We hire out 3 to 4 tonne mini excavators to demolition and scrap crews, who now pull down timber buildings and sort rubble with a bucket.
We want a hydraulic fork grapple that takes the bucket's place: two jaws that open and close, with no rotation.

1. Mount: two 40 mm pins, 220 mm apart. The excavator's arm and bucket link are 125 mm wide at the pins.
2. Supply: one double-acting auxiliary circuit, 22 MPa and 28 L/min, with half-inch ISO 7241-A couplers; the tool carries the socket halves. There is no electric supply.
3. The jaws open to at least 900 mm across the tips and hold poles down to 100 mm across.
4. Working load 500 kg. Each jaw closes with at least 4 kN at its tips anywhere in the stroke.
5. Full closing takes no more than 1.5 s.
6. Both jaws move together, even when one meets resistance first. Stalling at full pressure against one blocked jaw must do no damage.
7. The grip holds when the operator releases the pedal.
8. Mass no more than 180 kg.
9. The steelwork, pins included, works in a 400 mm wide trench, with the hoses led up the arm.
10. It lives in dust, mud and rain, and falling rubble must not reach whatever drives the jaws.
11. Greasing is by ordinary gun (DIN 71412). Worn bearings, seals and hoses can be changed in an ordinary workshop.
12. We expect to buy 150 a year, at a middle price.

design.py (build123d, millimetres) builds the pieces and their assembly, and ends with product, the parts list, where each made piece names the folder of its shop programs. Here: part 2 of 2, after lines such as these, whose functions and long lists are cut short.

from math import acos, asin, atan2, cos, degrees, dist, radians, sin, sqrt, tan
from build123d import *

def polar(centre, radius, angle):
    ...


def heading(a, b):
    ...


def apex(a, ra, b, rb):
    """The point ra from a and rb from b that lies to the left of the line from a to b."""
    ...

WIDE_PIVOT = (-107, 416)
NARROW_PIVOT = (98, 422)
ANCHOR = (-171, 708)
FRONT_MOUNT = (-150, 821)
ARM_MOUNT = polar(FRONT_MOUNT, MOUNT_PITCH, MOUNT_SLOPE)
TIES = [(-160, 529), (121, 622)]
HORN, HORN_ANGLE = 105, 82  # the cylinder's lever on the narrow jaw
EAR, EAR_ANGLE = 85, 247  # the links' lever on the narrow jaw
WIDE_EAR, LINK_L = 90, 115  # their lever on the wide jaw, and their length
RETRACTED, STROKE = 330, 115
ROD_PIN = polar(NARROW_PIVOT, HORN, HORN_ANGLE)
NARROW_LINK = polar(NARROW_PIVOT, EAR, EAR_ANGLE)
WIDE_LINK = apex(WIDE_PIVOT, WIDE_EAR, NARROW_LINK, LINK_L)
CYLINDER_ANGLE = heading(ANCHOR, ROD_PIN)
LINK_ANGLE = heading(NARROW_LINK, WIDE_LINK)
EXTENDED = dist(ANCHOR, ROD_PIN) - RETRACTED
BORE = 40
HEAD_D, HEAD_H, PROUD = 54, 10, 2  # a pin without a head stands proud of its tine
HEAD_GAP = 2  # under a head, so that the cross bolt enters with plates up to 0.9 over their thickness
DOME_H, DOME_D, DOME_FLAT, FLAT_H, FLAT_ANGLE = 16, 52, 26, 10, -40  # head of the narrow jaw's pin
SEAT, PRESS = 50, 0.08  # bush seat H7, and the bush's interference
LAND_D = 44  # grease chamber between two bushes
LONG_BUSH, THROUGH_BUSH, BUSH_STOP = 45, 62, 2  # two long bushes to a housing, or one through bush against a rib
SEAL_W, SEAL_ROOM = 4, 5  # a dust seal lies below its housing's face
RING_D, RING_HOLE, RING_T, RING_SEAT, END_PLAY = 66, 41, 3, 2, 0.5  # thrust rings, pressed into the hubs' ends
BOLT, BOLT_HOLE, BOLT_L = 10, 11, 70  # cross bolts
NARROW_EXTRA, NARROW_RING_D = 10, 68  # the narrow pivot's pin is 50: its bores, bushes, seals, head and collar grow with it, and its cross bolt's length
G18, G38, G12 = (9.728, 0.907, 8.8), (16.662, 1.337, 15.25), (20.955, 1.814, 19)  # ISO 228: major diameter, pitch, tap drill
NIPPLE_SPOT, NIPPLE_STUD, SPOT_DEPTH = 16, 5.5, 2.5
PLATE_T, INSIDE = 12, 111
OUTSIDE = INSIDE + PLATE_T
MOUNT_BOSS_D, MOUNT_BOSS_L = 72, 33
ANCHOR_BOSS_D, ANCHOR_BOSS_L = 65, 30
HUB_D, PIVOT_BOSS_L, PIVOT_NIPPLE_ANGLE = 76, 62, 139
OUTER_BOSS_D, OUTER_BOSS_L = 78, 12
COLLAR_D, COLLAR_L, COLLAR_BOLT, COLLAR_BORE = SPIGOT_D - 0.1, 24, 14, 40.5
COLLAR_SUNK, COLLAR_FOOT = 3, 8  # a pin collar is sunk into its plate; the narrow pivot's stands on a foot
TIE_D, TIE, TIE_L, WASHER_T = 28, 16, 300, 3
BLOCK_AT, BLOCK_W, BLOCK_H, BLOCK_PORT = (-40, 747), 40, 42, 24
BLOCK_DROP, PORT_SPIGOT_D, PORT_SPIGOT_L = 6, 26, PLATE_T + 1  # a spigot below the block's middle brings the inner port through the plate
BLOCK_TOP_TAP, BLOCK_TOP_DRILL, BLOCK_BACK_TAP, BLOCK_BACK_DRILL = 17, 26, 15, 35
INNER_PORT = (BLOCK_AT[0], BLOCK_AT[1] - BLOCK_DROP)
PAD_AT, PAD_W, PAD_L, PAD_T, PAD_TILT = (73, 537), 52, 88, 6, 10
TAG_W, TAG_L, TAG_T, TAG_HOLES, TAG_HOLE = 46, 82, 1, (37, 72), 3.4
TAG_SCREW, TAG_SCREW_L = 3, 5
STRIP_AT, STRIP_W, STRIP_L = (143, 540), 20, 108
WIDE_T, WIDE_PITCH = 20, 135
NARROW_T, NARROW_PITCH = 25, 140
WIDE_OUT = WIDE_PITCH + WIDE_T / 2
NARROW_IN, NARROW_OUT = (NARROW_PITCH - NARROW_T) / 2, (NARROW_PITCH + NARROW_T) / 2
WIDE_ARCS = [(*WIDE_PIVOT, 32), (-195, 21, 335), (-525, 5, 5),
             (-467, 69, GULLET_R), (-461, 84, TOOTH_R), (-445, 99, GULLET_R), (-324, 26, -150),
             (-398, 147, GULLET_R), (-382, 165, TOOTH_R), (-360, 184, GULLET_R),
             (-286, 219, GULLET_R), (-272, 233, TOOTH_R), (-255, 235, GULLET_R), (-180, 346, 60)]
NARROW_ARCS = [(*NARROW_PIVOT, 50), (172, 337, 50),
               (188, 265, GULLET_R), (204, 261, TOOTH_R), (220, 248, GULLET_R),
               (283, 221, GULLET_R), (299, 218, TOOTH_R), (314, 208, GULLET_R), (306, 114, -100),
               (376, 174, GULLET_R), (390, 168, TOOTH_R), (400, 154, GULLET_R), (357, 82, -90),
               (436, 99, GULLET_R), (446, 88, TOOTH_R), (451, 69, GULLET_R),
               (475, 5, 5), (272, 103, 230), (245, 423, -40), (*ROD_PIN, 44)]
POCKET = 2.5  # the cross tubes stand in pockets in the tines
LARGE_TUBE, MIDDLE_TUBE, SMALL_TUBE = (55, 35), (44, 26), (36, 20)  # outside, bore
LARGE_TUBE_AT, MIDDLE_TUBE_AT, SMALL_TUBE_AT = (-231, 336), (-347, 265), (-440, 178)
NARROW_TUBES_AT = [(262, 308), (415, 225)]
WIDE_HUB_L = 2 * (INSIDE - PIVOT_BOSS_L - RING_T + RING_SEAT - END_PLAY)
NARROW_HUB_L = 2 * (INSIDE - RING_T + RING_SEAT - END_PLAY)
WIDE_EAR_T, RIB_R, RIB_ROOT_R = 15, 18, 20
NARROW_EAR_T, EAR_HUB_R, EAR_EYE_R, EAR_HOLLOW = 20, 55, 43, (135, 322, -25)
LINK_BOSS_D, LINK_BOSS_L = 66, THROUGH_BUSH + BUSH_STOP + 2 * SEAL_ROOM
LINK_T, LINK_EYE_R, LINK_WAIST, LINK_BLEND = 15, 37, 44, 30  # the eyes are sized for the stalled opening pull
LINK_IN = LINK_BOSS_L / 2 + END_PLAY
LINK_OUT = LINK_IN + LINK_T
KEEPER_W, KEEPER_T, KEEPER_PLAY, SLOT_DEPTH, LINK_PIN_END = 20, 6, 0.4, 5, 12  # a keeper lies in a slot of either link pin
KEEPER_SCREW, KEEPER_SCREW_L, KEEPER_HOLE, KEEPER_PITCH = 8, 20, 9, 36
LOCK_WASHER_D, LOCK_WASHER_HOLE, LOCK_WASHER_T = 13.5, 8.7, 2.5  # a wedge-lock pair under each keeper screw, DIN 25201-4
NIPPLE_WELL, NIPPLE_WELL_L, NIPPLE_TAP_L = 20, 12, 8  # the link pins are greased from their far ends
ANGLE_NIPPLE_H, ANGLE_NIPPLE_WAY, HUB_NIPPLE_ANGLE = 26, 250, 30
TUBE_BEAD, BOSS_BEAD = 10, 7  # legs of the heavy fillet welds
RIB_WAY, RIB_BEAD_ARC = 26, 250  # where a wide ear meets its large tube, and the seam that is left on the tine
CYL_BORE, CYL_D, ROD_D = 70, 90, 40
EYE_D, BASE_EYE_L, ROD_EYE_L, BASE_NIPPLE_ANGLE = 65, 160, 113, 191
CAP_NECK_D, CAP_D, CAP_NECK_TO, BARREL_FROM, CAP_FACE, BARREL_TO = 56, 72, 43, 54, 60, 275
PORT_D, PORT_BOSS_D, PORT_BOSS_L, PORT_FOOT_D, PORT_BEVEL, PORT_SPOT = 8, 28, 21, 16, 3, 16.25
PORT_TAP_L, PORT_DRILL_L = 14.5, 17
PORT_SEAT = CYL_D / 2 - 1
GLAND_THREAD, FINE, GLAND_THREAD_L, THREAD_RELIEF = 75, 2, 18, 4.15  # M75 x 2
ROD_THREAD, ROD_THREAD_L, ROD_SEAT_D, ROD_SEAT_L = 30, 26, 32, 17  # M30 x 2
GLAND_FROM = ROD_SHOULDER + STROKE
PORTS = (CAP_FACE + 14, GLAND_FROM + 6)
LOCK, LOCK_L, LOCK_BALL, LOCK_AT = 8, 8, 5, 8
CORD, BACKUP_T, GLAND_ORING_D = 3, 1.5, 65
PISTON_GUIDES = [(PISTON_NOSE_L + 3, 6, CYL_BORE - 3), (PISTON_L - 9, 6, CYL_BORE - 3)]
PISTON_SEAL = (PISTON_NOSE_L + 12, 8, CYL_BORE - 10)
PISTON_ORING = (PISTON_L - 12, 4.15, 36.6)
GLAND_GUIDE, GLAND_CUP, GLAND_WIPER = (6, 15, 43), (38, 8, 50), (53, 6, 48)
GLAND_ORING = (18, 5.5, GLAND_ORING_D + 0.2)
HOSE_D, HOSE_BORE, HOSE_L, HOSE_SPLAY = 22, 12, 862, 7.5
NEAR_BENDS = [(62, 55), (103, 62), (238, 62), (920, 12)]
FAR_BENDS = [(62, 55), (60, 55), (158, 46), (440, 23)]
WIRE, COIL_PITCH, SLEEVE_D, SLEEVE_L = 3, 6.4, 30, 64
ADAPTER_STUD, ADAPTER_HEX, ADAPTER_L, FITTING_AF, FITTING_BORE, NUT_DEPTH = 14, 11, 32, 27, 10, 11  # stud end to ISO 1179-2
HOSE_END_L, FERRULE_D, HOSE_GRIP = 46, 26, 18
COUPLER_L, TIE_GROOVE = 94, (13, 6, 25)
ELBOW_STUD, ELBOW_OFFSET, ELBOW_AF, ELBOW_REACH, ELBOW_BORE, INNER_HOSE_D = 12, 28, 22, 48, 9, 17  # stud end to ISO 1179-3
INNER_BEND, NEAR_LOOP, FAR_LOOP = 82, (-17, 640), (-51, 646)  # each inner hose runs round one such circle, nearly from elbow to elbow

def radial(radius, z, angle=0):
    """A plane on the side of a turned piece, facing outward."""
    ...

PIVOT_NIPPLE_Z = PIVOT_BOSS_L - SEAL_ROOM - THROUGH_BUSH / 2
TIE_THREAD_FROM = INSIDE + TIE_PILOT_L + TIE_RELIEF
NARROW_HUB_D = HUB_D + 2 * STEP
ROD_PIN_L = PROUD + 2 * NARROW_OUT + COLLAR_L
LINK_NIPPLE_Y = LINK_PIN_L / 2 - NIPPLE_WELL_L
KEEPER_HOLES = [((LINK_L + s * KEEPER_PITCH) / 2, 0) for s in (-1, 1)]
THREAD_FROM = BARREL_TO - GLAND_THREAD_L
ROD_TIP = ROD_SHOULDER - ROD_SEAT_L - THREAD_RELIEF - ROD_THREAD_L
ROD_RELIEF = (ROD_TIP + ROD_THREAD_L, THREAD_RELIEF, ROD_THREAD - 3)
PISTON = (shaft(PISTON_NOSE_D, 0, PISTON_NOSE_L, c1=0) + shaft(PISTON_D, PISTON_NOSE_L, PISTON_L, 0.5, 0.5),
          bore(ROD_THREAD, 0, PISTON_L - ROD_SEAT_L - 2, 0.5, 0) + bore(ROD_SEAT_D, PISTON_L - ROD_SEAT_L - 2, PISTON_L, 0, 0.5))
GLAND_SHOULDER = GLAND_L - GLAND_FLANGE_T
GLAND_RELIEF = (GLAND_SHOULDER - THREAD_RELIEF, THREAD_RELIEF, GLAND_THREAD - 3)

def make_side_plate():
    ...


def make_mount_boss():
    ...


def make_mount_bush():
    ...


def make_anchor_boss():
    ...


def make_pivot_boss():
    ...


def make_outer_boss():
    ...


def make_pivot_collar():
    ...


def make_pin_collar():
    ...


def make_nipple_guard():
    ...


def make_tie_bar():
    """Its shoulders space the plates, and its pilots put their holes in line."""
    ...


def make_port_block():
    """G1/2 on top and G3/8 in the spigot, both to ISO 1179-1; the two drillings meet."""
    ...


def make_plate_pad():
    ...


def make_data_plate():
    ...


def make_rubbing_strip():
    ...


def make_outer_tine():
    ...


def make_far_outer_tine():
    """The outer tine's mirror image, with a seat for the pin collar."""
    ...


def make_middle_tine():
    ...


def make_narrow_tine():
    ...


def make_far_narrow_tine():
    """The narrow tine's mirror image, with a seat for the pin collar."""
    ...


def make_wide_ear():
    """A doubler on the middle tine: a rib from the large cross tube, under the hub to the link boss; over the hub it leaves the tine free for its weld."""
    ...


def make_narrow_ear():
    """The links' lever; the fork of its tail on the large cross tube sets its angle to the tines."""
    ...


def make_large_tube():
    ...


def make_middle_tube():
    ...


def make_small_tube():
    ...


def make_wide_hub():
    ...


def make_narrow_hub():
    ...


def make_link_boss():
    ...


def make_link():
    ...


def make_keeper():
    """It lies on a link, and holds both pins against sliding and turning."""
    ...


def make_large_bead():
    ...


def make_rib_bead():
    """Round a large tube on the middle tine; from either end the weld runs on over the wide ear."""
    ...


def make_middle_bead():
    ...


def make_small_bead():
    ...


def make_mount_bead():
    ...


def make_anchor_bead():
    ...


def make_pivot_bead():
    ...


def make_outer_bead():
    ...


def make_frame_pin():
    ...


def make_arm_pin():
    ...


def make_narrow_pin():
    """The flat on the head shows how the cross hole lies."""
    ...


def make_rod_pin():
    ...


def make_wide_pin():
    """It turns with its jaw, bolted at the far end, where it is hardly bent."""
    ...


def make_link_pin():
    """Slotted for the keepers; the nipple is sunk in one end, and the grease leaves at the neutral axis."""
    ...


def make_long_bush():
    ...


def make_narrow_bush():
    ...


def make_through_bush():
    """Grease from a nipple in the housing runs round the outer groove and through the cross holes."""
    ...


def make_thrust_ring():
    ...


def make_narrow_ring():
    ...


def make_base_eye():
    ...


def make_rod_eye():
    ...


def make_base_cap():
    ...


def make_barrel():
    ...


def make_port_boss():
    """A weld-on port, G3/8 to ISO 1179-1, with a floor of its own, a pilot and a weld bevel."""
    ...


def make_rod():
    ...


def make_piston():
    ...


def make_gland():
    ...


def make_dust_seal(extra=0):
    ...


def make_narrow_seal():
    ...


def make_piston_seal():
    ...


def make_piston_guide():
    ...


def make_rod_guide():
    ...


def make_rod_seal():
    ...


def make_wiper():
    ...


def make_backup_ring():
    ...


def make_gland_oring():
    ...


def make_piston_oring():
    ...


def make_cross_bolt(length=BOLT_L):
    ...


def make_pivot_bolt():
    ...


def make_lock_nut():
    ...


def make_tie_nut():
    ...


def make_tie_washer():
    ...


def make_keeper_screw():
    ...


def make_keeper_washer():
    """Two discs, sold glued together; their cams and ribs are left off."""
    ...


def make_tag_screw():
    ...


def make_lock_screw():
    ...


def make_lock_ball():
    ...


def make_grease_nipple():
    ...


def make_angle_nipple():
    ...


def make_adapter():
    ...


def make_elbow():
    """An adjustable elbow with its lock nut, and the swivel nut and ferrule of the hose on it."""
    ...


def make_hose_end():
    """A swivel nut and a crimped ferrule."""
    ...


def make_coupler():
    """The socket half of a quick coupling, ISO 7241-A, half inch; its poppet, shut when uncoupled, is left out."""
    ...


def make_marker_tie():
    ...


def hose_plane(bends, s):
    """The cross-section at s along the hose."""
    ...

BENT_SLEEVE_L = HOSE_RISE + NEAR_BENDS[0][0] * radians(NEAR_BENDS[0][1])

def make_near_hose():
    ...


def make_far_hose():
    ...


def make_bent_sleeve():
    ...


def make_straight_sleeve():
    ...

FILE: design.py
# ---- Places; side is -1 for the near side, which has the data plate, and 1 for the far side
def xyz(place, y=0):
    return [place[0], y, place[1]]


def toward(angle):
    return [cos(radians(angle)), 0, sin(radians(angle))]


def across(place, y, side=-1, angle=0):
    """The piece's z along y, and its x at that angle in the side view."""
    return Location(Plane(xyz(place, y), x_dir=toward(angle), z_dir=(0, side, 0)))


def outward(place, y, radius, angle):
    """The piece's z points away from a pin, and its x along y."""
    return Location(Plane(xyz(polar(place, radius, angle), y), x_dir=(0, 1, 0), z_dir=toward(angle)))


def plate(y, thickness, place=(0, 0), angle=0):
    return across(place, y + thickness / 2, -1, angle)


def cylinder(s):
    return outward(ANCHOR, 0, s, CYLINDER_ANGLE)


def hose(side):
    splay = radians(HOSE_SPLAY)
    top = BLOCK_AT[1] + BLOCK_W / 2 + ADAPTER_L - NUT_DEPTH + HOSE_END_L
    return Location(Plane((BLOCK_AT[0], side * (OUTSIDE + BLOCK_PORT), top), x_dir=(-cos(splay), side * sin(splay), 0), z_dir=(0, 0, 1)))


def hose_tail(side, s):
    return hose(side) * Location(hose_plane(NEAR_BENDS if side < 0 else FAR_BENDS, HOSE_L + s))


def guard_wire(side):
    """Points and directions along the steel wire that is wound round a hose from sleeve to sleeve."""
    start, end, steps = BENT_SLEEVE_L + WIRE / 2, HOSE_L - SLEEVE_L - WIRE / 2, 4
    turns = round((end - start) / COIL_PITCH)

    def wire(turn):
        return (hose_tail(side, start + (end - start) * turn / turns - HOSE_L) * Pos(*polar((0, 0), (HOSE_D + WIRE) / 2 + 0.3, 360 * turn))).position

    return [["frame", list(wire(k / steps)), list((wire(k / steps + 0.001) - wire(k / steps - 0.001)).normalized())] for k in range(turns * steps + 1)]


if __name__ == "__main__":
    SIDES = (-1, 1)
    CROSS_ANGLE = FLAT_ANGLE + 90
    WIDE_EAR_ANGLE = heading(WIDE_PIVOT, WIDE_LINK)
    PORT_AT = [polar(ANCHOR, s, CYLINDER_ANGLE) for s in PORTS]
    PISTON_AT, GLAND_AT = cylinder(CAP_FACE + EXTENDED), cylinder(GLAND_FROM)
    # Each cross bolt: its pin, the face that its collar stands on, the way that its head points
    BOLTS = [(FRONT_MOUNT, OUTSIDE, 180), (ARM_MOUNT, OUTSIDE, 90), (ANCHOR, OUTSIDE, 180), (ROD_PIN, NARROW_OUT, HORN_ANGLE - 90),
             (WIDE_PIVOT, WIDE_OUT, 90), (NARROW_PIVOT, OUTSIDE + COLLAR_FOOT, CROSS_ANGLE)]
    # Each nipple: its housing's axis, y, diameter and the way that it points
    NIPPLES = [*[(WIDE_PIVOT, s * (INSIDE - PIVOT_NIPPLE_Z), HUB_D, PIVOT_NIPPLE_ANGLE) for s in SIDES], (ANCHOR, 0, EYE_D, BASE_NIPPLE_ANGLE), (ROD_PIN, 0, EYE_D, CYLINDER_ANGLE),
               (NARROW_PIVOT, 0, NARROW_HUB_D, HUB_NIPPLE_ANGLE)]
    # Each through bush: its housing's axis, the y of the end with the rib, and the way from there
    THROUGH_SEATS = [*[(WIDE_PIVOT, s * OUTSIDE, -s) for s in SIDES], *[(at, LINK_BOSS_L / 2, -1) for at in (WIDE_LINK, NARROW_LINK)]]
    # Each sealed mouth: its housing's axis, its y, and the way that it faces
    THROUGH_MOUTHS = [mouth for at, y, way in THROUGH_SEATS for mouth in ((at, y, -way), (at, y + way * LINK_BOSS_L, way))]
    NARROW_MOUTHS = [(NARROW_PIVOT, s * (NARROW_HUB_L / 2 - RING_SEAT), s) for s in SIDES]
    LONG_MOUTHS = [(at, s * y, s) for at, y in ((ANCHOR, BASE_EYE_L / 2), (ROD_PIN, ROD_EYE_L / 2)) for s in SIDES]
    # The tines' faces that cross tubes are welded to: y, and the way that they face
    OUTER_FACES, MIDDLE_FACES, NARROW_FACES = ([(s * y, s * way) for s in SIDES] for y, way in ((WIDE_PITCH - WIDE_T / 2, -1), (WIDE_T / 2, 1), (NARROW_IN, -1)))
    KEEPERS_AT = [plate(s * (LINK_OUT + KEEPER_T / 2), KEEPER_T, NARROW_LINK, LINK_ANGLE) for s in SIDES]
    KEEPER_SEATS = [across(polar(NARROW_LINK, x, LINK_ANGLE), s * (LINK_OUT + KEEPER_T), s) for s in SIDES for x, _ in KEEPER_HOLES]
    # Each elbow: its port's place and y, the way that the port faces, and the direction of its hose
    ELBOWS = [(at, y, way, heading(at, loop) + side * degrees(asin(INNER_BEND / dist(at, loop)))) for at, y, way, loop, side in (
        (INNER_PORT, PORT_SPIGOT_L - OUTSIDE, 1, NEAR_LOOP, 1), (INNER_PORT, OUTSIDE - PORT_SPIGOT_L, -1, FAR_LOOP, -1),
        (PORT_AT[0], -PORT_SEAT - PORT_BOSS_L, -1, NEAR_LOOP, -1), (PORT_AT[1], PORT_SEAT + PORT_BOSS_L, 1, FAR_LOOP, 1))]
    TAG_AT = across(PAD_AT, -OUTSIDE - PAD_T, -1, PAD_TILT)

    side_plate, mount_boss, mount_bush, anchor_boss, pivot_boss = make_side_plate(), make_mount_boss(), make_mount_bush(), make_anchor_boss(), make_pivot_boss()
    pin_collar, nipple_guard, port_block, tie_bar = make_pin_collar(), make_nipple_guard(), make_port_block(), make_tie_bar()
    wide_ear, narrow_ear, link_boss, link, keeper = make_wide_ear(), make_narrow_ear(), make_link_boss(), make_link(), make_keeper()
    large_tube, middle_tube, small_tube = make_large_tube(), make_middle_tube(), make_small_tube()
    large_bead, rib_bead, middle_bead, small_bead = make_large_bead(), make_rib_bead(), make_middle_bead(), make_small_bead()
    mount_bead, anchor_bead, pivot_bead = make_mount_bead(), make_anchor_bead(), make_pivot_bead()
    frame_pin, link_pin, long_bush, through_bush = make_frame_pin(), make_link_pin(), make_long_bush(), make_through_bush()
    thrust_ring, dust_seal = make_thrust_ring(), make_dust_seal()
    narrow_bush, narrow_seal, narrow_ring = make_narrow_bush(), make_narrow_seal(), make_narrow_ring()
    port_boss, piston_guide, grease_nipple, elbow, adapter = make_port_boss(), make_piston_guide(), make_grease_nipple(), make_elbow(), make_adapter()
    cross_bolt, lock_nut, tie_nut, tie_washer = make_cross_bolt(), make_lock_nut(), make_tie_nut(), make_tie_washer()
    keeper_screw, keeper_washer, tag_screw, hose_end, coupler = make_keeper_screw(), make_keeper_washer(), make_tag_screw(), make_hose_end(), make_coupler()
    bent_sleeve, straight_sleeve = make_bent_sleeve(), make_straight_sleeve()

    assembly = Compound(children=[
        *[plate(s * (INSIDE + PLATE_T / 2), PLATE_T) * side_plate for s in SIDES],  # Side plate
        *[across(at, s * INSIDE, -s) * mount_boss for s in SIDES for at in (FRONT_MOUNT, ARM_MOUNT)],  # Mount boss
        *[across(at, s * (INSIDE - MOUNT_BOSS_L), -s) * mount_bush for s in SIDES for at in (FRONT_MOUNT, ARM_MOUNT)],  # Mount bush
        *[across(ANCHOR, s * INSIDE, -s) * anchor_boss for s in SIDES],  # Anchor boss
        *[across(WIDE_PIVOT, s * INSIDE, -s, PIVOT_NIPPLE_ANGLE) * pivot_boss for s in SIDES],  # Pivot boss
        across(NARROW_PIVOT, -OUTSIDE) * make_outer_boss(),  # Outer boss-1
        *[across(at, s * INSIDE, -s) * mount_bead for s in SIDES for at in (FRONT_MOUNT, ARM_MOUNT)],  # Mount bead
        *[across(ANCHOR, s * INSIDE, -s) * anchor_bead for s in SIDES],  # Anchor bead
        *[across(WIDE_PIVOT, s * INSIDE, -s) * pivot_bead for s in SIDES],  # Pivot bead
        across(NARROW_PIVOT, -OUTSIDE) * make_outer_bead(),  # Outer bead-1
        across(NARROW_PIVOT, OUTSIDE, 1, CROSS_ANGLE) * make_pivot_collar(),  # Pivot collar-1
        *[across(at, y, 1, angle) * pin_collar for at, y, angle in BOLTS[:5]],  # Pin collar
        *[outward(at, y, d / 2 - SPOT_DEPTH, angle) * nipple_guard for at, y, d, angle in NIPPLES[:3]],  # Nipple guard
        *[across(BLOCK_AT, s * OUTSIDE, s, 90 + 90 * s) * port_block for s in SIDES],  # Port block
        across(PAD_AT, -OUTSIDE, -1, PAD_TILT) * make_plate_pad(),  # Plate pad-1
        TAG_AT * make_data_plate(),  # Data plate-1
        *[TAG_AT * hole * Pos(0, 0, TAG_T) * tag_screw for hole in GridLocations(*TAG_HOLES, 2, 2)],  # Tag screw
        across(STRIP_AT, -OUTSIDE, -1, PAD_TILT) * make_rubbing_strip(),  # Rubbing strip-1
        *[across(at, 0) * tie_bar for at in TIES],  # Tie bar
        *[across(at, s * OUTSIDE, s) * tie_washer for s in SIDES for at in TIES],  # Tie washer
        *[across(at, s * (OUTSIDE + WASHER_T), s) * tie_nut for s in SIDES for at in TIES],  # Tie nut
        *[across(at, -OUTSIDE - HEAD_GAP, -1, angle) * frame_pin for at, _, angle in (BOLTS[0], BOLTS[2])],  # Frame pin
        across(ARM_MOUNT, -OUTSIDE - HEAD_GAP, -1, BOLTS[1][2]) * make_arm_pin(),  # Arm pin-1
        across(NARROW_PIVOT, -OUTSIDE - OUTER_BOSS_L - HEAD_GAP, -1, CROSS_ANGLE) * make_narrow_pin(),  # Narrow pin-1
        *[outward(at, y + COLLAR_BOLT, COLLAR_D / 2, angle) * Rot(0, 0, 30) * cross_bolt for at, y, angle in BOLTS[:5]],  # Cross bolt
        outward(NARROW_PIVOT, OUTSIDE + COLLAR_FOOT + COLLAR_BOLT, (COLLAR_D + NARROW_EXTRA) / 2, CROSS_ANGLE) * Rot(0, 0, 30) * make_pivot_bolt(),  # Pivot bolt-1
        *[outward(at, y + COLLAR_BOLT, COLLAR_D / 2, angle + 180) * Rot(0, 0, 30) * lock_nut for at, y, angle in BOLTS[:5]],  # Lock nut
        outward(NARROW_PIVOT, OUTSIDE + COLLAR_FOOT + COLLAR_BOLT, (COLLAR_D + NARROW_EXTRA) / 2, CROSS_ANGLE + 180) * Rot(0, 0, 30) * lock_nut,  # Lock nut-6
        plate(-WIDE_PITCH, WIDE_T) * make_outer_tine(),  # Outer tine-1
        plate(WIDE_PITCH, WIDE_T) * make_far_outer_tine(),  # Far outer tine-1
        plate(0, WIDE_T) * make_middle_tine(),  # Middle tine-1
        *[across(LARGE_TUBE_AT, y - way * POCKET, way, -60) * large_tube for y, way in MIDDLE_FACES],  # Large tube
        *[across(MIDDLE_TUBE_AT, y - way * POCKET, way, -60) * middle_tube for y, way in MIDDLE_FACES],  # Middle tube
        *[across(SMALL_TUBE_AT, y - way * POCKET, way, -60) * small_tube for y, way in MIDDLE_FACES],  # Small tube
        *[across(LARGE_TUBE_AT, y, way, RIB_WAY + 180 + way * RIB_BEAD_ARC / 2) * rib_bead for y, way in MIDDLE_FACES],  # Rib bead
        *[across(LARGE_TUBE_AT, y, way) * large_bead for y, way in OUTER_FACES],  # Large bead
        *[across(MIDDLE_TUBE_AT, y, way) * middle_bead for y, way in OUTER_FACES + MIDDLE_FACES],  # Middle bead
        *[across(SMALL_TUBE_AT, y, way) * small_bead for y, way in OUTER_FACES + MIDDLE_FACES],  # Small bead
        across(WIDE_PIVOT, 0) * make_wide_hub(),  # Wide hub-1
        *[plate(s * (WIDE_T + WIDE_EAR_T) / 2, WIDE_EAR_T) * wide_ear for s in SIDES],  # Wide ear
        across(WIDE_PIVOT, (COLLAR_L - PROUD) / 2, -1, BOLTS[4][2]) * make_wide_pin(),  # Wide pin-1
        plate(-NARROW_PITCH / 2, NARROW_T) * make_narrow_tine(),  # Narrow tine-1
        plate(NARROW_PITCH / 2, NARROW_T) * make_far_narrow_tine(),  # Far narrow tine-1
        across(NARROW_TUBES_AT[0], NARROW_IN + POCKET, -1, -120) * large_tube,  # Large tube-3
        across(NARROW_TUBES_AT[1], NARROW_IN + POCKET, -1, -120) * middle_tube,  # Middle tube-3
        *[across(NARROW_TUBES_AT[0], y, way) * large_bead for y, way in NARROW_FACES],  # Large bead
        *[across(NARROW_TUBES_AT[1], y, way) * middle_bead for y, way in NARROW_FACES],  # Middle bead
        across(NARROW_PIVOT, 0, -1, HUB_NIPPLE_ANGLE) * make_narrow_hub(),  # Narrow hub-1
        *[plate(s * (WIDE_T + NARROW_EAR_T) / 2, NARROW_EAR_T) * narrow_ear for s in SIDES],  # Narrow ear
        across(ROD_PIN, (COLLAR_L - PROUD) / 2, -1, BOLTS[3][2]) * make_rod_pin(),  # Rod pin-1
        *[across(at, 0) * link_boss for at in (WIDE_LINK, NARROW_LINK)],  # Link boss
        *[plate(s * (LINK_IN + LINK_T / 2), LINK_T, NARROW_LINK, LINK_ANGLE) * link for s in SIDES],  # Link
        *[across(at, 0, 1, angle) * link_pin for at, angle in ((WIDE_LINK, LINK_ANGLE + 180), (NARROW_LINK, LINK_ANGLE))],  # Link pin
        *[place * keeper for place in KEEPERS_AT],  # Keeper
        *[place * keeper_washer for place in KEEPER_SEATS],  # Keeper washer
        *[place * Pos(0, 0, LOCK_WASHER_T) * keeper_screw for place in KEEPER_SEATS],  # Keeper screw
        *[across(at, y + way * (SEAL_ROOM + BUSH_STOP), way) * through_bush for at, y, way in THROUGH_SEATS],  # Through bush
        *[across(at, y - way * SEAL_ROOM, -way) * long_bush for at, y, way in LONG_MOUTHS],  # Long bush
        *[across(at, y - way * SEAL_ROOM, -way) * narrow_bush for at, y, way in NARROW_MOUTHS],  # Narrow bush
        *[across(at, y - way * SEAL_ROOM, way) * narrow_seal for at, y, way in NARROW_MOUTHS],  # Narrow seal
        *[across(at, y, way) * narrow_ring for at, y, way in NARROW_MOUTHS],  # Narrow ring
        *[across(at, y - way * SEAL_ROOM, way) * dust_seal for at, y, way in THROUGH_MOUTHS + LONG_MOUTHS],  # Dust seal
        *[across(WIDE_PIVOT, s * (WIDE_HUB_L / 2 - RING_SEAT), s) * thrust_ring for s in SIDES],  # Thrust ring
        *[outward(at, y, d / 2 - SPOT_DEPTH, angle) * grease_nipple for at, y, d, angle in NIPPLES],  # Grease nipple
        across(NARROW_LINK, LINK_NIPPLE_Y, 1) * grease_nipple,  # Grease nipple-6
        across(WIDE_LINK, LINK_NIPPLE_Y, 1, ANGLE_NIPPLE_WAY) * make_angle_nipple(),  # Angle nipple-1
        across(ANCHOR, 0, -1, BASE_NIPPLE_ANGLE) * make_base_eye(),  # Base eye-1
        cylinder(0) * make_base_cap(),  # Base cap-1
        cylinder(0) * make_barrel(),  # Barrel-1
        *[across(at, s * PORT_SEAT, s) * port_boss for at, s in zip(PORT_AT, SIDES)],  # Port boss
        GLAND_AT * make_gland(),  # Gland-1
        GLAND_AT * Pos(0, 0, GLAND_GUIDE[0]) * make_rod_guide(),  # Rod guide-1
        GLAND_AT * Pos(0, 0, GLAND_CUP[0]) * make_rod_seal(),  # Rod seal-1
        GLAND_AT * Pos(0, 0, GLAND_WIPER[0]) * make_wiper(),  # Wiper-1
        GLAND_AT * Pos(0, 0, GLAND_ORING[0] + (GLAND_ORING[1] - BACKUP_T) / 2) * make_gland_oring(),  # Gland O-ring-1
        GLAND_AT * Pos(0, 0, sum(GLAND_ORING[:2]) - BACKUP_T) * make_backup_ring(),  # Backup ring-1
        cylinder(EXTENDED) * make_rod(),  # Rod-1
        across(ROD_PIN, 0, -1, CYLINDER_ANGLE) * make_rod_eye(),  # Rod eye-1
        PISTON_AT * make_piston(),  # Piston-1
        PISTON_AT * Pos(0, 0, PISTON_SEAL[0]) * make_piston_seal(),  # Piston seal-1
        *[PISTON_AT * Pos(0, 0, start) * piston_guide for start, _, _ in PISTON_GUIDES],  # Piston guide
        PISTON_AT * Pos(0, 0, PISTON_ORING[0] + PISTON_ORING[1] / 2) * make_piston_oring(),  # Piston O-ring-1
        PISTON_AT * Location(radial((ROD_THREAD + LOCK_BALL) / 2, LOCK_AT)) * make_lock_ball(),  # Lock ball-1
        PISTON_AT * Location(radial(ROD_THREAD / 2 + LOCK_BALL + LOCK_L, LOCK_AT)) * make_lock_screw(),  # Lock screw-1
        *[across(at, y, way, angle) * elbow for at, y, way, angle in ELBOWS],  # Elbow
        *[hose(s) * Pos(0, 0, NUT_DEPTH - HOSE_END_L - ADAPTER_L) * adapter for s in SIDES],  # Adapter
        hose(-1) * make_near_hose(),  # Near hose-1
        hose(1) * make_far_hose(),  # Far hose-1
        *[hose(s) * bent_sleeve for s in SIDES],  # Bent sleeve
        *[hose_tail(s, -SLEEVE_L) * straight_sleeve for s in SIDES],  # Straight sleeve
        *[hose(s) * Pos(0, 0, -HOSE_END_L) * hose_end for s in SIDES],  # Hose end
        *[hose_tail(s, HOSE_END_L) * Rot(180, 0, 0) * hose_end for s in SIDES],  # Hose end
        *[hose_tail(s, HOSE_END_L) * coupler for s in SIDES],  # Coupler
        hose_tail(-1, HOSE_END_L + TIE_GROOVE[0]) * Rot(0, 0, 30) * make_marker_tie(),  # Marker tie-1
    ])

    PAINT = "#dcdbd0 paint"
    S355, WEAR, PIN_STEEL = "structural steel S355", "wear steel 450 HB", "alloy steel 42CrMo4"
    HOSE_ASSEMBLY = "hydraulic hose assembly 1/2 in, SAE 100R19, 28 MPa, burst 112 MPa, with spring guard and G1/2 swivel ends"

    def made(name, material, finish=PAINT, **more):
        return {name: {"folder": name.lower().replace(" ", "_"), "material": material, "finish": finish, **more}}

    def bought(name, what, material=None, finish=None, **more):
        return {name: {"bought": what, **({"material": material} if material else {}), **({"finish": finish} if finish else {}), **more}}

    def thread(male, size, start, end):
        start, end = ([0, 0, p] if isinstance(p, (int, float)) else p for p in (start, end))
        return {"male": male, "d": size[0], "pitch": size[1], "from": start, "to": end}

    def nipple_hole(d, z=0, chamber=LAND_D):
        return [thread(False, G18, [d / 2 - SPOT_DEPTH, 0, z], [chamber / 2, 0, z])]

    def weld_metal(name, d, leg):
        return bought(f"{name} bead", f"MAG wire ISO 14341-A G3Si1, laid as the {name.lower()} fillet: leg {leg} round D{d}", "steel", PAINT)

    def copies(name, *numbers):
        return [f"{name}-{n}" for n in numbers]

    def joined(how, first, *others):
        return [[other, first, how] for other in others]

    def put(what, way=None, travel=None, **more):
        return {"put": [what] if isinstance(what, str) else what, **({"from": way, "travel": travel} if way else {}), **more}

    def along_y(side):
        return [0, side, 0]

    def nipple(n):
        return put(f"Grease nipple-{n}", toward(NIPPLES[n - 1][3]), 30)

    def long_bushed(n):
        """The two long bushes of housing n, with their seals."""
        return [put(f"{name}-{first + 2 * n + k}", along_y(s), 60) for k, s in enumerate(SIDES) for name, first in (("Long bush", -1), ("Dust seal", 7))]

    def through_bushed(n):
        way = THROUGH_SEATS[n - 1][2]
        return [put(f"Through bush-{n}", along_y(way), 80), put(f"Dust seal-{2 * n - 1}", along_y(-way), 15), put(f"Dust seal-{2 * n}", along_y(way), 15)]

    def both_sides(name, first, travel):
        return [put(f"{name}-{n}", along_y(s), travel) for n, s in enumerate(SIDES, first)]

    def laid(*beads):
        """Weld metal goes in molten."""
        return put(list(beads), in_place="poured")

    def bolted(n):
        return [put(f"Cross bolt-{n}", toward(BOLTS[n - 1][2]), BOLT_L + 5), put(f"Lock nut-{n}", toward(BOLTS[n - 1][2] + 180), 20)]

    def hose_parts(n):
        name = ("Near", "Far")[n - 1]
        return [f"{name} hose-1", f"Bent sleeve-{n}", f"Straight sleeve-{n}", *copies("Hose end", n, n + 2)]

    def side_steps(n, s, outside, *beads):
        inward, pair = along_y(-s), (2 * n - 1, 2 * n)
        return [put(f"Side plate-{n}"), put([*copies("Mount boss", *pair), f"Anchor boss-{n}", f"Pivot boss-{n}"], inward, 30),
                put([f"Port block-{n}", *outside], along_y(s), 30), laid(*copies("Mount bead", *pair), f"Anchor bead-{n}", f"Pivot bead-{n}", *beads),
                put(f"Nipple guard-{n}", toward(PIVOT_NIPPLE_ANGLE), 20), put(copies("Mount bush", *pair), inward, 40), *through_bushed(n),
                nipple(n), put(f"Elbow-{n}", inward, 40), put(f"Adapter-{n}", [0, 0, 1], 30)]

    def jaw_turn(extension):
        """How far the wide and the narrow jaw have closed at that travel of the rod."""
        horn = heading(NARROW_PIVOT, apex(ANCHOR, RETRACTED + EXTENDED + extension, NARROW_PIVOT, HORN))
        ear = apex(WIDE_PIVOT, WIDE_EAR, polar(NARROW_PIVOT, EAR, EAR_ANGLE + horn - HORN_ANGLE), LINK_L)
        return heading(WIDE_PIVOT, ear) - WIDE_EAR_ANGLE, HORN_ANGLE - horn

    def elbow_mouth(n, body, way, inside=0):
        at, y, side, angle = ELBOWS[n - 1]
        return [body, xyz(polar(at, ELBOW_REACH - inside, angle), y + side * ELBOW_OFFSET), toward(angle if way > 0 else angle + 180)]

    def inner_hose(n, loop, way, *points):
        """From the frame's elbow round the loop to the barrel's; way is 1 anticlockwise, and each point a body and its share of the turn."""
        start, (y0, y1) = ELBOWS[n - 1][3], (elbow_mouth(k, None, 1)[1][1] for k in (n, n + 2))
        turn = way * (way * (ELBOWS[n + 1][3] + 180 - start) % 360)
        bend = [[body, xyz(polar(loop, INNER_BEND, start + turn * share - 90 * way), y0 + (y1 - y0) * share), toward(start + turn * share)] for body, share in points]
        return [elbow_mouth(n, "frame", 1), *bend, elbow_mouth(n + 2, "barrel", -1)]

    OPEN, SHUT = -EXTENDED, STROKE - EXTENDED
    WIDE_RANGE, NARROW_RANGE = zip(jaw_turn(OPEN), jaw_turn(SHUT))
    ROD_WAY, BASE_WAY = toward(CYLINDER_ANGLE), toward(CYLINDER_ANGLE + 180)
    WIDE_TIP, NARROW_TIP = WIDE_ARCS[2][:2], NARROW_ARCS[-4][:2]
    OUTER_TINES, NARROW_TINES = ["Outer tine-1", "Far outer tine-1"], ["Narrow tine-1", "Far narrow tine-1"]
    WIDE_BEADS = [*copies("Rib bead", 1, 2), *copies("Large bead", 1, 2), *copies("Middle bead", 1, 2, 3, 4), *copies("Small bead", 1, 2, 3, 4)]
    NARROW_BEADS = [*copies("Large bead", 3, 4), *copies("Middle bead", 5, 6)]
    PRESSURE = 22  # MPa
    BLOCKED_FORCE, LEAST_GRIP = 16000, 5500
    PUSH = round(PRESSURE * 3.1416 * CYL_BORE**2 / 4, -2)

    product = {
        "name": "Hydraulic fork grapple",
        "yearly": 150,
        "part_of": "mini excavator",
        "stands": False,  # it works hung from the excavator; parked open, it stands on its tips up to 13 degrees of slope
        "mounted": ["Frame pin-1", "Arm pin-1"],
        "pieces": {
            **made("Side plate", S355), **made("Mount boss", S355), **made("Mount bush", "steel C45"), **made("Anchor boss", S355),
            **made("Pivot boss", S355, threads=nipple_hole(HUB_D, PIVOT_NIPPLE_Z, SEAT)), **made("Outer boss", S355), **made("Pivot collar", S355),
            **made("Pin collar", S355), **made("Nipple guard", S355), **made("Plate pad", S355), **made("Rubbing strip", S355),
            **made("Tie bar", "steel C45", threads=[thread(True, (TIE, 2), s * TIE_L / 2, s * TIE_THREAD_FROM) for s in SIDES]),
            **made("Port block", S355, threads=[thread(False, G12, [0, BLOCK_W / 2, BLOCK_PORT], [0, BLOCK_W / 2 - BLOCK_TOP_TAP, BLOCK_PORT]),
                                                thread(False, G38, [0, -BLOCK_DROP, -PORT_SPIGOT_L], [0, -BLOCK_DROP, BLOCK_BACK_TAP - PORT_SPIGOT_L])]),
            **made("Data plate", "aluminium 5052-H32", "aluminium"),
            **made("Outer tine", WEAR), **made("Far outer tine", WEAR), **made("Middle tine", WEAR), **made("Narrow tine", WEAR), **made("Far narrow tine", WEAR),
            **made("Large tube", S355), **made("Middle tube", S355), **made("Small tube", S355), **made("Wide ear", S355), **made("Narrow ear", S355),
            **made("Wide hub", S355), **made("Narrow hub", S355, threads=nipple_hole(NARROW_HUB_D, chamber=LAND_D + NARROW_EXTRA)), **made("Link boss", S355),
            **made("Link", S355, "#2a2826 paint"), **made("Keeper", S355, "#2a2826 paint"),
            **made("Link pin", PIN_STEEL, "blackened steel", threads=[thread(False, G18, LINK_NIPPLE_Y, LINK_NIPPLE_Y - NIPPLE_TAP_L)]),
            # Only the ends of these pins are painted; their ground shanks are bare and greased
            **made("Frame pin", PIN_STEEL), **made("Arm pin", PIN_STEEL), **made("Narrow pin", PIN_STEEL), **made("Wide pin", PIN_STEEL), **made("Rod pin", PIN_STEEL),
            **made("Long bush", "phosphor bronze", "bronze"), **made("Through bush", "phosphor bronze", "bronze"), **made("Thrust ring", "phosphor bronze", "bronze"),
            **made("Narrow bush", "phosphor bronze", "bronze"), **made("Narrow ring", "phosphor bronze", "bronze"),
            **made("Base eye", S355, threads=nipple_hole(EYE_D)), **made("Rod eye", S355, threads=nipple_hole(EYE_D)), **made("Base cap", S355),
            **made("Barrel", S355, threads=[thread(False, (GLAND_THREAD, FINE), THREAD_FROM, BARREL_TO)]),
            **made("Port boss", S355, threads=[thread(False, G38, PORT_BOSS_L, PORT_BOSS_L - PORT_TAP_L)]),

            # The barrel is honed tube and the rod hard-chromed bar, both as sold; the rod's bare end is painted with its eye
            **made("Rod", "steel C45", "chrome", threads=[thread(True, (ROD_THREAD, FINE), ROD_TIP, ROD_RELIEF[0])]),
            **made("Piston", "ductile iron", "cast iron", threads=[thread(False, (ROD_THREAD, FINE), 0, PISTON[1][2][1])]),
            **made("Gland", "ductile iron", "blackened steel", threads=[thread(True, (GLAND_THREAD, FINE), GLAND_SHOULDER - GLAND_THREAD_L, GLAND_RELIEF[0])]),
            # The beads are no parts from a shelf: the welder lays them from bought wire. Their ripple is left off
            **weld_metal("Large", LARGE_TUBE[0], TUBE_BEAD), **weld_metal("Rib", LARGE_TUBE[0], TUBE_BEAD), **weld_metal("Middle", MIDDLE_TUBE[0], TUBE_BEAD),
            **weld_metal("Small", SMALL_TUBE[0], TUBE_BEAD), **weld_metal("Mount", MOUNT_BOSS_D, BOSS_BEAD), **weld_metal("Anchor", ANCHOR_BOSS_D, BOSS_BEAD),
            **weld_metal("Pivot", HUB_D, BOSS_BEAD), **weld_metal("Outer", OUTER_BOSS_D, BOSS_BEAD),
            **bought("Tie nut", f"ISO7040 M{TIE}", finish=PAINT), **bought("Tie washer", f"ISO7089 M{TIE}", finish=PAINT),
            **bought("Cross bolt", f"ISO4017 M{BOLT}x{BOLT_L}"), **bought("Pivot bolt", f"ISO4017 M{BOLT}x{BOLT_L + NARROW_EXTRA}"), **bought("Lock nut", f"ISO7040 M{BOLT}"),
            # The lock screw, the tag screws and the gland are set with medium thread locker
            **bought("Lock screw", f"ISO4026 M{LOCK}x{LOCK_L}"), **bought("Lock ball", f"BALL {LOCK_BALL}"),
            **bought("Keeper screw", f"ISO4017 M{KEEPER_SCREW}x{KEEPER_SCREW_L}", finish="blackened steel"),
            **bought("Keeper washer", f"wedge-lock washer pair DIN 25201-4 for M{KEEPER_SCREW}, {LOCK_WASHER_HOLE} x {LOCK_WASHER_D} x {LOCK_WASHER_T}", "steel", "zinc steel"),
            **bought("Tag screw", f"ISO7380 M{TAG_SCREW}x{TAG_SCREW_L}", finish="blackened steel"),
            **bought("Grease nipple", "grease nipple DIN 71412 A G1/8", "steel", "zinc steel", threads=[thread(True, G18, 0, -NIPPLE_STUD)]),
            **bought("Angle nipple", "grease nipple DIN 71412 C G1/8, 90 degrees, long", "steel", "zinc steel", threads=[thread(True, G18, 0, -NIPPLE_STUD)]),
            **bought("Dust seal", f"pin dust seal {BORE} x {SEAT} x {SEAL_W}", "rubber NBR", "black rubber"),
            **bought("Narrow seal", f"pin dust seal {BORE + NARROW_EXTRA} x {SEAT + NARROW_EXTRA} x {SEAL_W}", "rubber NBR", "black rubber"),
            **bought("Piston seal", f"double-acting piston seal {CYL_BORE} x {PISTON_SEAL[2]} x 7, polyurethane, 40 MPa", "TPU", "#2f6fb0 plastic"),
            **bought("Rod seal", f"U-cup rod seal {ROD_D} x 50 x 7, polyurethane, 40 MPa", "TPU", "#2f6fb0 plastic"),
            **bought("Wiper", f"rod wiper {ROD_D} x 48 x 6/10, polyurethane", "TPU", "#2f6fb0 plastic"),
            # The guide strips and the back-up ring are scarf cut, and drawn as closed rings
            **bought("Piston guide", "guide strip 5.8 x 1.5, bronze-filled PTFE", "PTFE", "#8a5a32 plastic", flexible=True),
            **bought("Rod guide", "guide strip 14.8 x 1.5, bronze-filled PTFE", "PTFE", "#8a5a32 plastic", flexible=True),
            **bought("Backup ring", f"split back-up ring {GLAND_ORING[2]} x {CYL_BORE} x {BACKUP_T}", "PTFE", "white plastic", flexible=True),
            **bought("Gland O-ring", f"ORING {GLAND_ORING_D}x{CORD}", "rubber NBR"), **bought("Piston O-ring", f"ORING 31x{CORD}", "rubber NBR"),
            **bought("Elbow", "adjustable elbow G3/8 with sealing ring and crimped 3/8 in hose end, 28 MPa", "steel", "zinc steel", threads=[thread(True, G38, 0, -ELBOW_STUD)]),
            **bought("Adapter", "straight adapter G1/2 to G1/2 with sealing ring, 35 MPa", "steel", "zinc steel",
                     threads=[thread(True, G12, 0, -ADAPTER_STUD), thread(True, G12, ADAPTER_HEX + 5, ADAPTER_L)]),
            **bought("Near hose", HOSE_ASSEMBLY, "rubber NBR", "black rubber"), **bought("Far hose", HOSE_ASSEMBLY, "rubber NBR", "black rubber"),
            **bought("Bent sleeve", HOSE_ASSEMBLY, "PVC", "#9fa5b0 plastic"), **bought("Straight sleeve", HOSE_ASSEMBLY, "PVC", "#9fa5b0 plastic"),
            **bought("Hose end", HOSE_ASSEMBLY, "steel", "zinc steel", threads=[thread(False, G12, 0, NUT_DEPTH)]),
            **bought("Coupler", "quick coupler socket ISO 7241-A 1/2 in, G1/2, 25 MPa", "steel", "#4a4a4c paint", threads=[thread(True, G12, 0, -NUT_DEPTH)]),
            **bought("Marker tie", "cable tie 4.6 x 200", "PA6", "#e09ab8 plastic"),
        },
        "bodies": {
            "frame": [*copies("Side plate", 1, 2)],
            "wide jaw": [*OUTER_TINES, "Middle tine-1", *copies("Large tube", 1, 2), *copies("Middle tube", 1, 2), *copies("Small tube", 1, 2), *WIDE_BEADS, "Wide hub-1",
                         *copies("Wide ear", 1, 2), "Link boss-1", "Through bush-3", *copies("Dust seal", 5, 6), "Wide pin-1", *copies("Thrust ring", 1, 2), "Pin collar-5", "Cross bolt-5", "Lock nut-5"],
            "narrow jaw": [*NARROW_TINES, "Large tube-3", "Middle tube-3", *NARROW_BEADS, "Narrow hub-1", *copies("Narrow ear", 1, 2), "Link boss-2", "Through bush-4", *copies("Narrow bush", 1, 2),
                           *copies("Dust seal", 7, 8), *copies("Narrow seal", 1, 2), "Grease nipple-5", *copies("Narrow ring", 1, 2), "Rod pin-1", "Pin collar-4", "Cross bolt-4", "Lock nut-4"],
            "links": [*copies("Link", 1, 2), *copies("Link pin", 1, 2), *copies("Keeper", 1, 2), *copies("Keeper washer", 1, 2, 3, 4), *copies("Keeper screw", 1, 2, 3, 4),
                      "Grease nipple-6", "Angle nipple-1"],
            "barrel": ["Barrel-1", "Base cap-1", "Base eye-1", *copies("Port boss", 1, 2), "Nipple guard-3", "Grease nipple-3", *copies("Long bush", 1, 2), *copies("Dust seal", 9, 10),
                       *copies("Elbow", 3, 4), "Gland-1", "Rod guide-1", "Rod seal-1", "Wiper-1", "Gland O-ring-1", "Backup ring-1"],
            "rod": ["Rod-1", "Rod eye-1", "Grease nipple-4", *copies("Long bush", 3, 4), *copies("Dust seal", 11, 12), "Piston-1", "Piston seal-1", *copies("Piston guide", 1, 2),
                    "Piston O-ring-1", "Lock ball-1", "Lock screw-1"],
        },
        # MAG welds, each all round: fillets of 10 at the cross tubes, 8 at the hubs, 6 to 7 at bosses, ears, eyes and the base cap, 3 to 4 at collars, ports, guards and pads.
        # The bevels on the port bosses and on the four pivot spigots are filled as well; those on the spigots are dressed flush. Only the heavy beads are drawn
        "joins": [
            *joined("weld", "Side plate-1", *copies("Mount boss", 1, 2), "Anchor boss-1", "Pivot boss-1", "Outer boss-1", "Port block-1", "Plate pad-1", "Rubbing strip-1"),
            *joined("weld", "Side plate-2", *copies("Mount boss", 3, 4), "Anchor boss-2", "Pivot boss-2", "Pivot collar-1", "Port block-2", *copies("Pin collar", 1, 2, 3)),
            *[[f"{name} bead-{n}", f"{name} boss-{n}", "weld"] for name, count in (("Mount", 4), ("Anchor", 2), ("Pivot", 2), ("Outer", 1)) for n in range(1, count + 1)],
            *[[f"Nipple guard-{n}", host, "weld"] for n, host in enumerate(("Pivot boss-1", "Pivot boss-2", "Base eye-1"), 1)],
            *[[f"{size} tube-{n}", tine, "weld"] for size in ("Large", "Middle", "Small") for n in (1, 2) for tine in ("Middle tine-1", OUTER_TINES[n - 1])],
            *[pair for n in (1, 2) for pair in joined("weld", f"Large tube-{n}", f"Rib bead-{n}", f"Large bead-{n}")],
            *[pair for size in ("Middle", "Small") for n in (1, 2) for pair in joined("weld", f"{size} tube-{n}", *copies(f"{size} bead", n, n + 2))],
            *joined("weld", "Large tube-3", *NARROW_BEADS[:2]), *joined("weld", "Middle tube-3", *NARROW_BEADS[2:]),
            *joined("weld", "Middle tine-1", "Wide hub-1"),
            *[pair for n in (1, 2) for pair in joined("weld", f"Wide ear-{n}", "Middle tine-1", "Wide hub-1", "Link boss-1", f"Large tube-{n}")],
            *[pair for n in (1, 2) for pair in joined("weld", f"Narrow ear-{n}", "Narrow hub-1", "Link boss-2", "Large tube-3")],
            *[pair for tine in NARROW_TINES for pair in joined("weld", tine, "Narrow hub-1", "Large tube-3", "Middle tube-3")],
            *joined("weld", NARROW_TINES[1], "Pin collar-4"), *joined("weld", OUTER_TINES[1], "Pin collar-5"), *joined("weld", "Base cap-1", "Base eye-1"),
            *joined("weld", "Barrel-1", "Base cap-1", *copies("Port boss", 1, 2)), *joined("weld", "Rod-1", "Rod eye-1"),
            *[[f"Mount bush-{n}", f"Mount boss-{n}", "press"] for n in (1, 2, 3, 4)],
            *[pair for n, host in enumerate((*copies("Pivot boss", 1, 2), *copies("Link boss", 1, 2)), 1)
              for pair in joined("press", host, f"Through bush-{n}", *copies("Dust seal", 2 * n - 1, 2 * n))],
            *[pair for n, host in enumerate(("Base eye-1", "Rod eye-1"), 1)
              for pair in joined("press", host, *copies("Long bush", 2 * n - 1, 2 * n), *copies("Dust seal", 2 * n + 7, 2 * n + 8))],
            *joined("press", "Wide hub-1", *copies("Thrust ring", 1, 2)), *joined("press", "Narrow hub-1", *copies("Narrow bush", 1, 2), *copies("Narrow seal", 1, 2), *copies("Narrow ring", 1, 2)),
            *joined("tie", "Coupler-1", "Marker tie-1"),
        ],
        "joints": [
            {"name": "cylinder rock", "type": "hinge", "on": "frame", "moves": "barrel", "at": xyz(ANCHOR), "axis": [0, -1, 0]},
            {"name": "cylinder", "type": "slide", "on": "barrel", "moves": "rod", "at": xyz(polar(ANCHOR, BARREL_TO, CYLINDER_ANGLE)), "axis": ROD_WAY, "range": [OPEN, SHUT]},
            {"name": "narrow jaw", "type": "hinge", "on": "frame", "moves": "narrow jaw", "at": xyz(NARROW_PIVOT), "axis": [0, 1, 0], "range": NARROW_RANGE},
            {"name": "wide jaw", "type": "hinge", "on": "frame", "moves": "wide jaw", "at": xyz(WIDE_PIVOT), "axis": [0, -1, 0], "range": WIDE_RANGE},
            {"name": "links", "type": "hinge", "on": "narrow jaw", "moves": "links", "at": xyz(NARROW_LINK), "axis": [0, -1, 0]},
        ],
        "loops": [{"between": ["rod", "narrow jaw"], "at": xyz(ROD_PIN), "axis": [0, 1, 0]}, {"between": ["links", "wide jaw"], "at": xyz(WIDE_LINK), "axis": [0, 1, 0]}],
        "stops": [{"joint": "cylinder", "at": OPEN, "between": ["Piston-1", "Base cap-1"]}, {"joint": "cylinder", "at": SHUT, "between": ["Piston-1", "Gland-1"]}],
        # The rating is the push, which closes the jaws; the pull, which opens them, is 57 kN
        "drives": [{"joint": "cylinder", "by": ["Barrel-1", "Rod-1"], "rated": PUSH, "peak": PUSH, "speed": 120}],
        "tools": [{"on": "Narrow tine-1", "at": xyz(NARROW_TIP), "payload_kg": 500}],
        # Supply: the excavator's auxiliary circuit, 22 MPa and 28 L/min; its valve holds the grip and its relief valve limits the force. There are no electrics.
        # Closing: near coupler, hose, port block, inner hose, base port. Opening: far coupler, hose, port block, inner hose, rod port.
        # The inner hoses are 3/8 in, SAE 100R19, 28 MPa, least bend radius 65 inside the bend, looped for the cylinder's rocking
        "cables": [
            {"d": INNER_HOSE_D, "finish": "black rubber", "through": inner_hose(1, NEAR_LOOP, -1, ("frame", 0.2), ("frame", 0.45), ("frame", 0.7))},
            {"d": INNER_HOSE_D, "finish": "black rubber", "through": inner_hose(2, FAR_LOOP, 1, ("frame", 0.3), ("barrel", 0.75))},
            *[{"d": WIRE, "finish": "zinc steel", "through": guard_wire(s)} for s in SIDES],  # the spring guards are parts of the outer hoses, drawn as wire
        ],
        # Service leaves the frame bolted: with the inner hoses off the frame's elbows, and the anchor pin and both pivot pins out, the jaws, the links and the cylinder leave it as one.
        # The wide jaw's hub and link boss are bored before its tubes go on; its outer tines and their collar are then welded on a dummy pin.
        # The inner hoses are tightened on the barrel's elbows at the bench, as a spanner has no room there between the plates; the cylinder is then proved at 1.5 times the working pressure.
        # Their other ends go on the frame's elbows after the anchor pin and before the mount pins. They have no step of their own
        "order": [
            {"group": "narrow jaw", "steps": [
                put("Narrow hub-1"), put("Narrow ear-2", along_y(1), 120), put("Link boss-2", along_y(-1), 80), put("Narrow ear-1", along_y(-1), 120),
                put(NARROW_TINES[1], along_y(1), 80), put(["Large tube-3", "Middle tube-3"], along_y(-1), 130), put(NARROW_TINES[0], along_y(-1), 80), laid(*NARROW_BEADS),
                put("Pin collar-4", along_y(1), 30), *both_sides("Narrow bush", 1, 60), *both_sides("Narrow seal", 1, 60), *both_sides("Narrow ring", 1, 15), *through_bushed(4), nipple(5)]},
            {"group": "wide jaw", "steps": [
                put("Middle tine-1"), put("Wide ear-2", along_y(1), 30), put(["Wide hub-1", "Link boss-1"], along_y(-1), 80), put("Wide ear-1", along_y(-1), 60),
                *[step for n, s in enumerate(SIDES, 1) for step in (put([f"{size} tube-{n}" for size in ("Large", "Middle", "Small")], along_y(s), 30), put(OUTER_TINES[n - 1], along_y(s), 30))],
                laid(*WIDE_BEADS), put("Pin collar-5", along_y(1), 30), *both_sides("Thrust ring", 1, 15), *through_bushed(3)]},
            {"group": "gland", "steps": [put("Gland-1"), put("Rod guide-1", in_place="wound"), put("Backup ring-1", in_place="opened"),
                                         put("Rod seal-1", ROD_WAY, 40), put("Wiper-1", ROD_WAY, 20), put("Gland O-ring-1", BASE_WAY, 40)]},
            {"group": "piston", "steps": [put("Piston-1"), put("Piston O-ring-1", ROD_WAY, 25), put("Piston seal-1", ROD_WAY, 40), put(copies("Piston guide", 1, 2), in_place="wound")]},
            {"group": "rod", "steps": [
                put("Rod-1"), put("Rod eye-1", ROD_WAY, 30), *long_bushed(2), nipple(4),
                put("@gland", BASE_WAY, 240), put("@piston", BASE_WAY, 70), put("Lock ball-1", along_y(1), 25), put("Lock screw-1", along_y(1), 20)]},
            {"group": "cylinder", "steps": [
                put("Barrel-1"), *both_sides("Port boss", 1, 20), put("Base cap-1", BASE_WAY, 30), put("Base eye-1", BASE_WAY, 30),
                put("Nipple guard-3", toward(BASE_NIPPLE_ANGLE), 20), *long_bushed(1), nipple(3), put("@rod", ROD_WAY, 240), *both_sides("Elbow", 3, 25)]},
            {"group": "near side", "steps": [*side_steps(1, -1, ["Outer boss-1", "Plate pad-1", "Rubbing strip-1"], "Outer bead-1"),
                                             put("Data plate-1", along_y(-1), 10), put(copies("Tag screw", 1, 2, 3, 4), along_y(-1), 10)]},
            {"group": "frame", "steps": [
                *side_steps(2, 1, ["Pivot collar-1", *copies("Pin collar", 1, 2, 3)]), put(copies("Tie bar", 1, 2), along_y(-1), 50), put("@near side", along_y(-1), 50),
                *[put(copies(name, 2 * n - 1, 2 * n), along_y(s), 35) for name in ("Tie washer", "Tie nut") for n, s in enumerate(SIDES, 1)]]},
            put("@narrow jaw"), *[put(f"Link-{n}", toward(200), 150) for n in (1, 2)], put("Link pin-2", along_y(-1), 160),
            put("@wide jaw", toward(170), 200), put("Link pin-1", along_y(-1), 220), put(copies("Keeper", 1, 2), toward(LINK_ANGLE + 90), 60),
            *[put(copies(name, 2 * n - 1, 2 * n), along_y(s), 30) for n, s in enumerate(SIDES, 1) for name in ("Keeper washer", "Keeper screw")],
            put(["Grease nipple-6", "Angle nipple-1"], along_y(1), 30),
            put("@cylinder", toward(80), 150), put("Rod pin-1", along_y(-1), ROD_PIN_L + 10), *bolted(4),
            put("@frame", toward(148), 650), put(["Narrow pin-1", "Wide pin-1", "Frame pin-2"], along_y(-1), 330), put("Pivot bolt-1", toward(CROSS_ANGLE), BOLT_L + NARROW_EXTRA + 5), put("Lock nut-6", toward(CROSS_ANGLE + 180), 20), *bolted(5), *bolted(3),
            put(["Frame pin-1", "Arm pin-1"], along_y(-1), 320), *bolted(1), *bolted(2),
            *[step for n, s in enumerate(SIDES, 1) for step in (put(hose_parts(n), [0, 0, 1], 20), put(f"Coupler-{n}", list(hose_tail(s, 0).z_axis.direction), 20))],
            put("Marker tie-1", in_place="tied"),
        ],
        "show": [{"move": {"cylinder": OPEN}, "seconds": 0.6}, {"move": {"cylinder": SHUT}, "seconds": 2}, {"move": {"cylinder": 45}, "seconds": 1},
                 {"move": {"cylinder": 90}, "seconds": 0.8}, {"move": {"cylinder": 0}, "seconds": 1.6}],
        "carries": [{"on": [*OUTER_TINES, "Middle tine-1", *NARROW_TINES], "newtons": 4900}],
        "spec": {
            "grams": 160000,
            "mates": [["Port block-1", "G1/2"], ["Port block-2", "G1/2"]],
            "work": [{"drive": "cylinder", "by": "fluid", "out": "narrow jaw", "travel": 66, "newtons": 2 * LEAST_GRIP * dist(NARROW_PIVOT, NARROW_TIP), "rated": PUSH}],
            "loads": [{"in": "Barrel-1", "bar": 10 * PRESSURE},
                      {"on": "Narrow tine-1", "newtons": BLOCKED_FORCE, "way": toward(heading(NARROW_PIVOT, NARROW_TIP) + 90), "at": xyz(NARROW_TIP, -NARROW_PITCH / 2)},
                      {"on": "Outer tine-1", "newtons": BLOCKED_FORCE, "way": toward(heading(WIDE_PIVOT, WIDE_TIP) - 90), "at": xyz(WIDE_TIP, -WIDE_PITCH)}],
            "flows": [*[{"of": "hydraulic oil", "bar": 10 * PRESSURE, "bore": 8, "in": [round(v, 1) for v in hose_tail(s, HOSE_END_L + COUPLER_L - 30).position], "out": elbow_mouth(n, "frame", 1, 20)[1]} for n, s in enumerate(SIDES, 1)],
                      *[{"of": "hydraulic oil", "bar": 10 * PRESSURE, "bore": 4, "in": elbow_mouth(n, "barrel", 1, 10)[1], "out": list((cylinder(s) * Pos(0, r, 0)).position)}
                        for n, s, r in ((3, CAP_FACE + 3, 20), (4, GLAND_FROM - 40, 26))]],
        },
    }
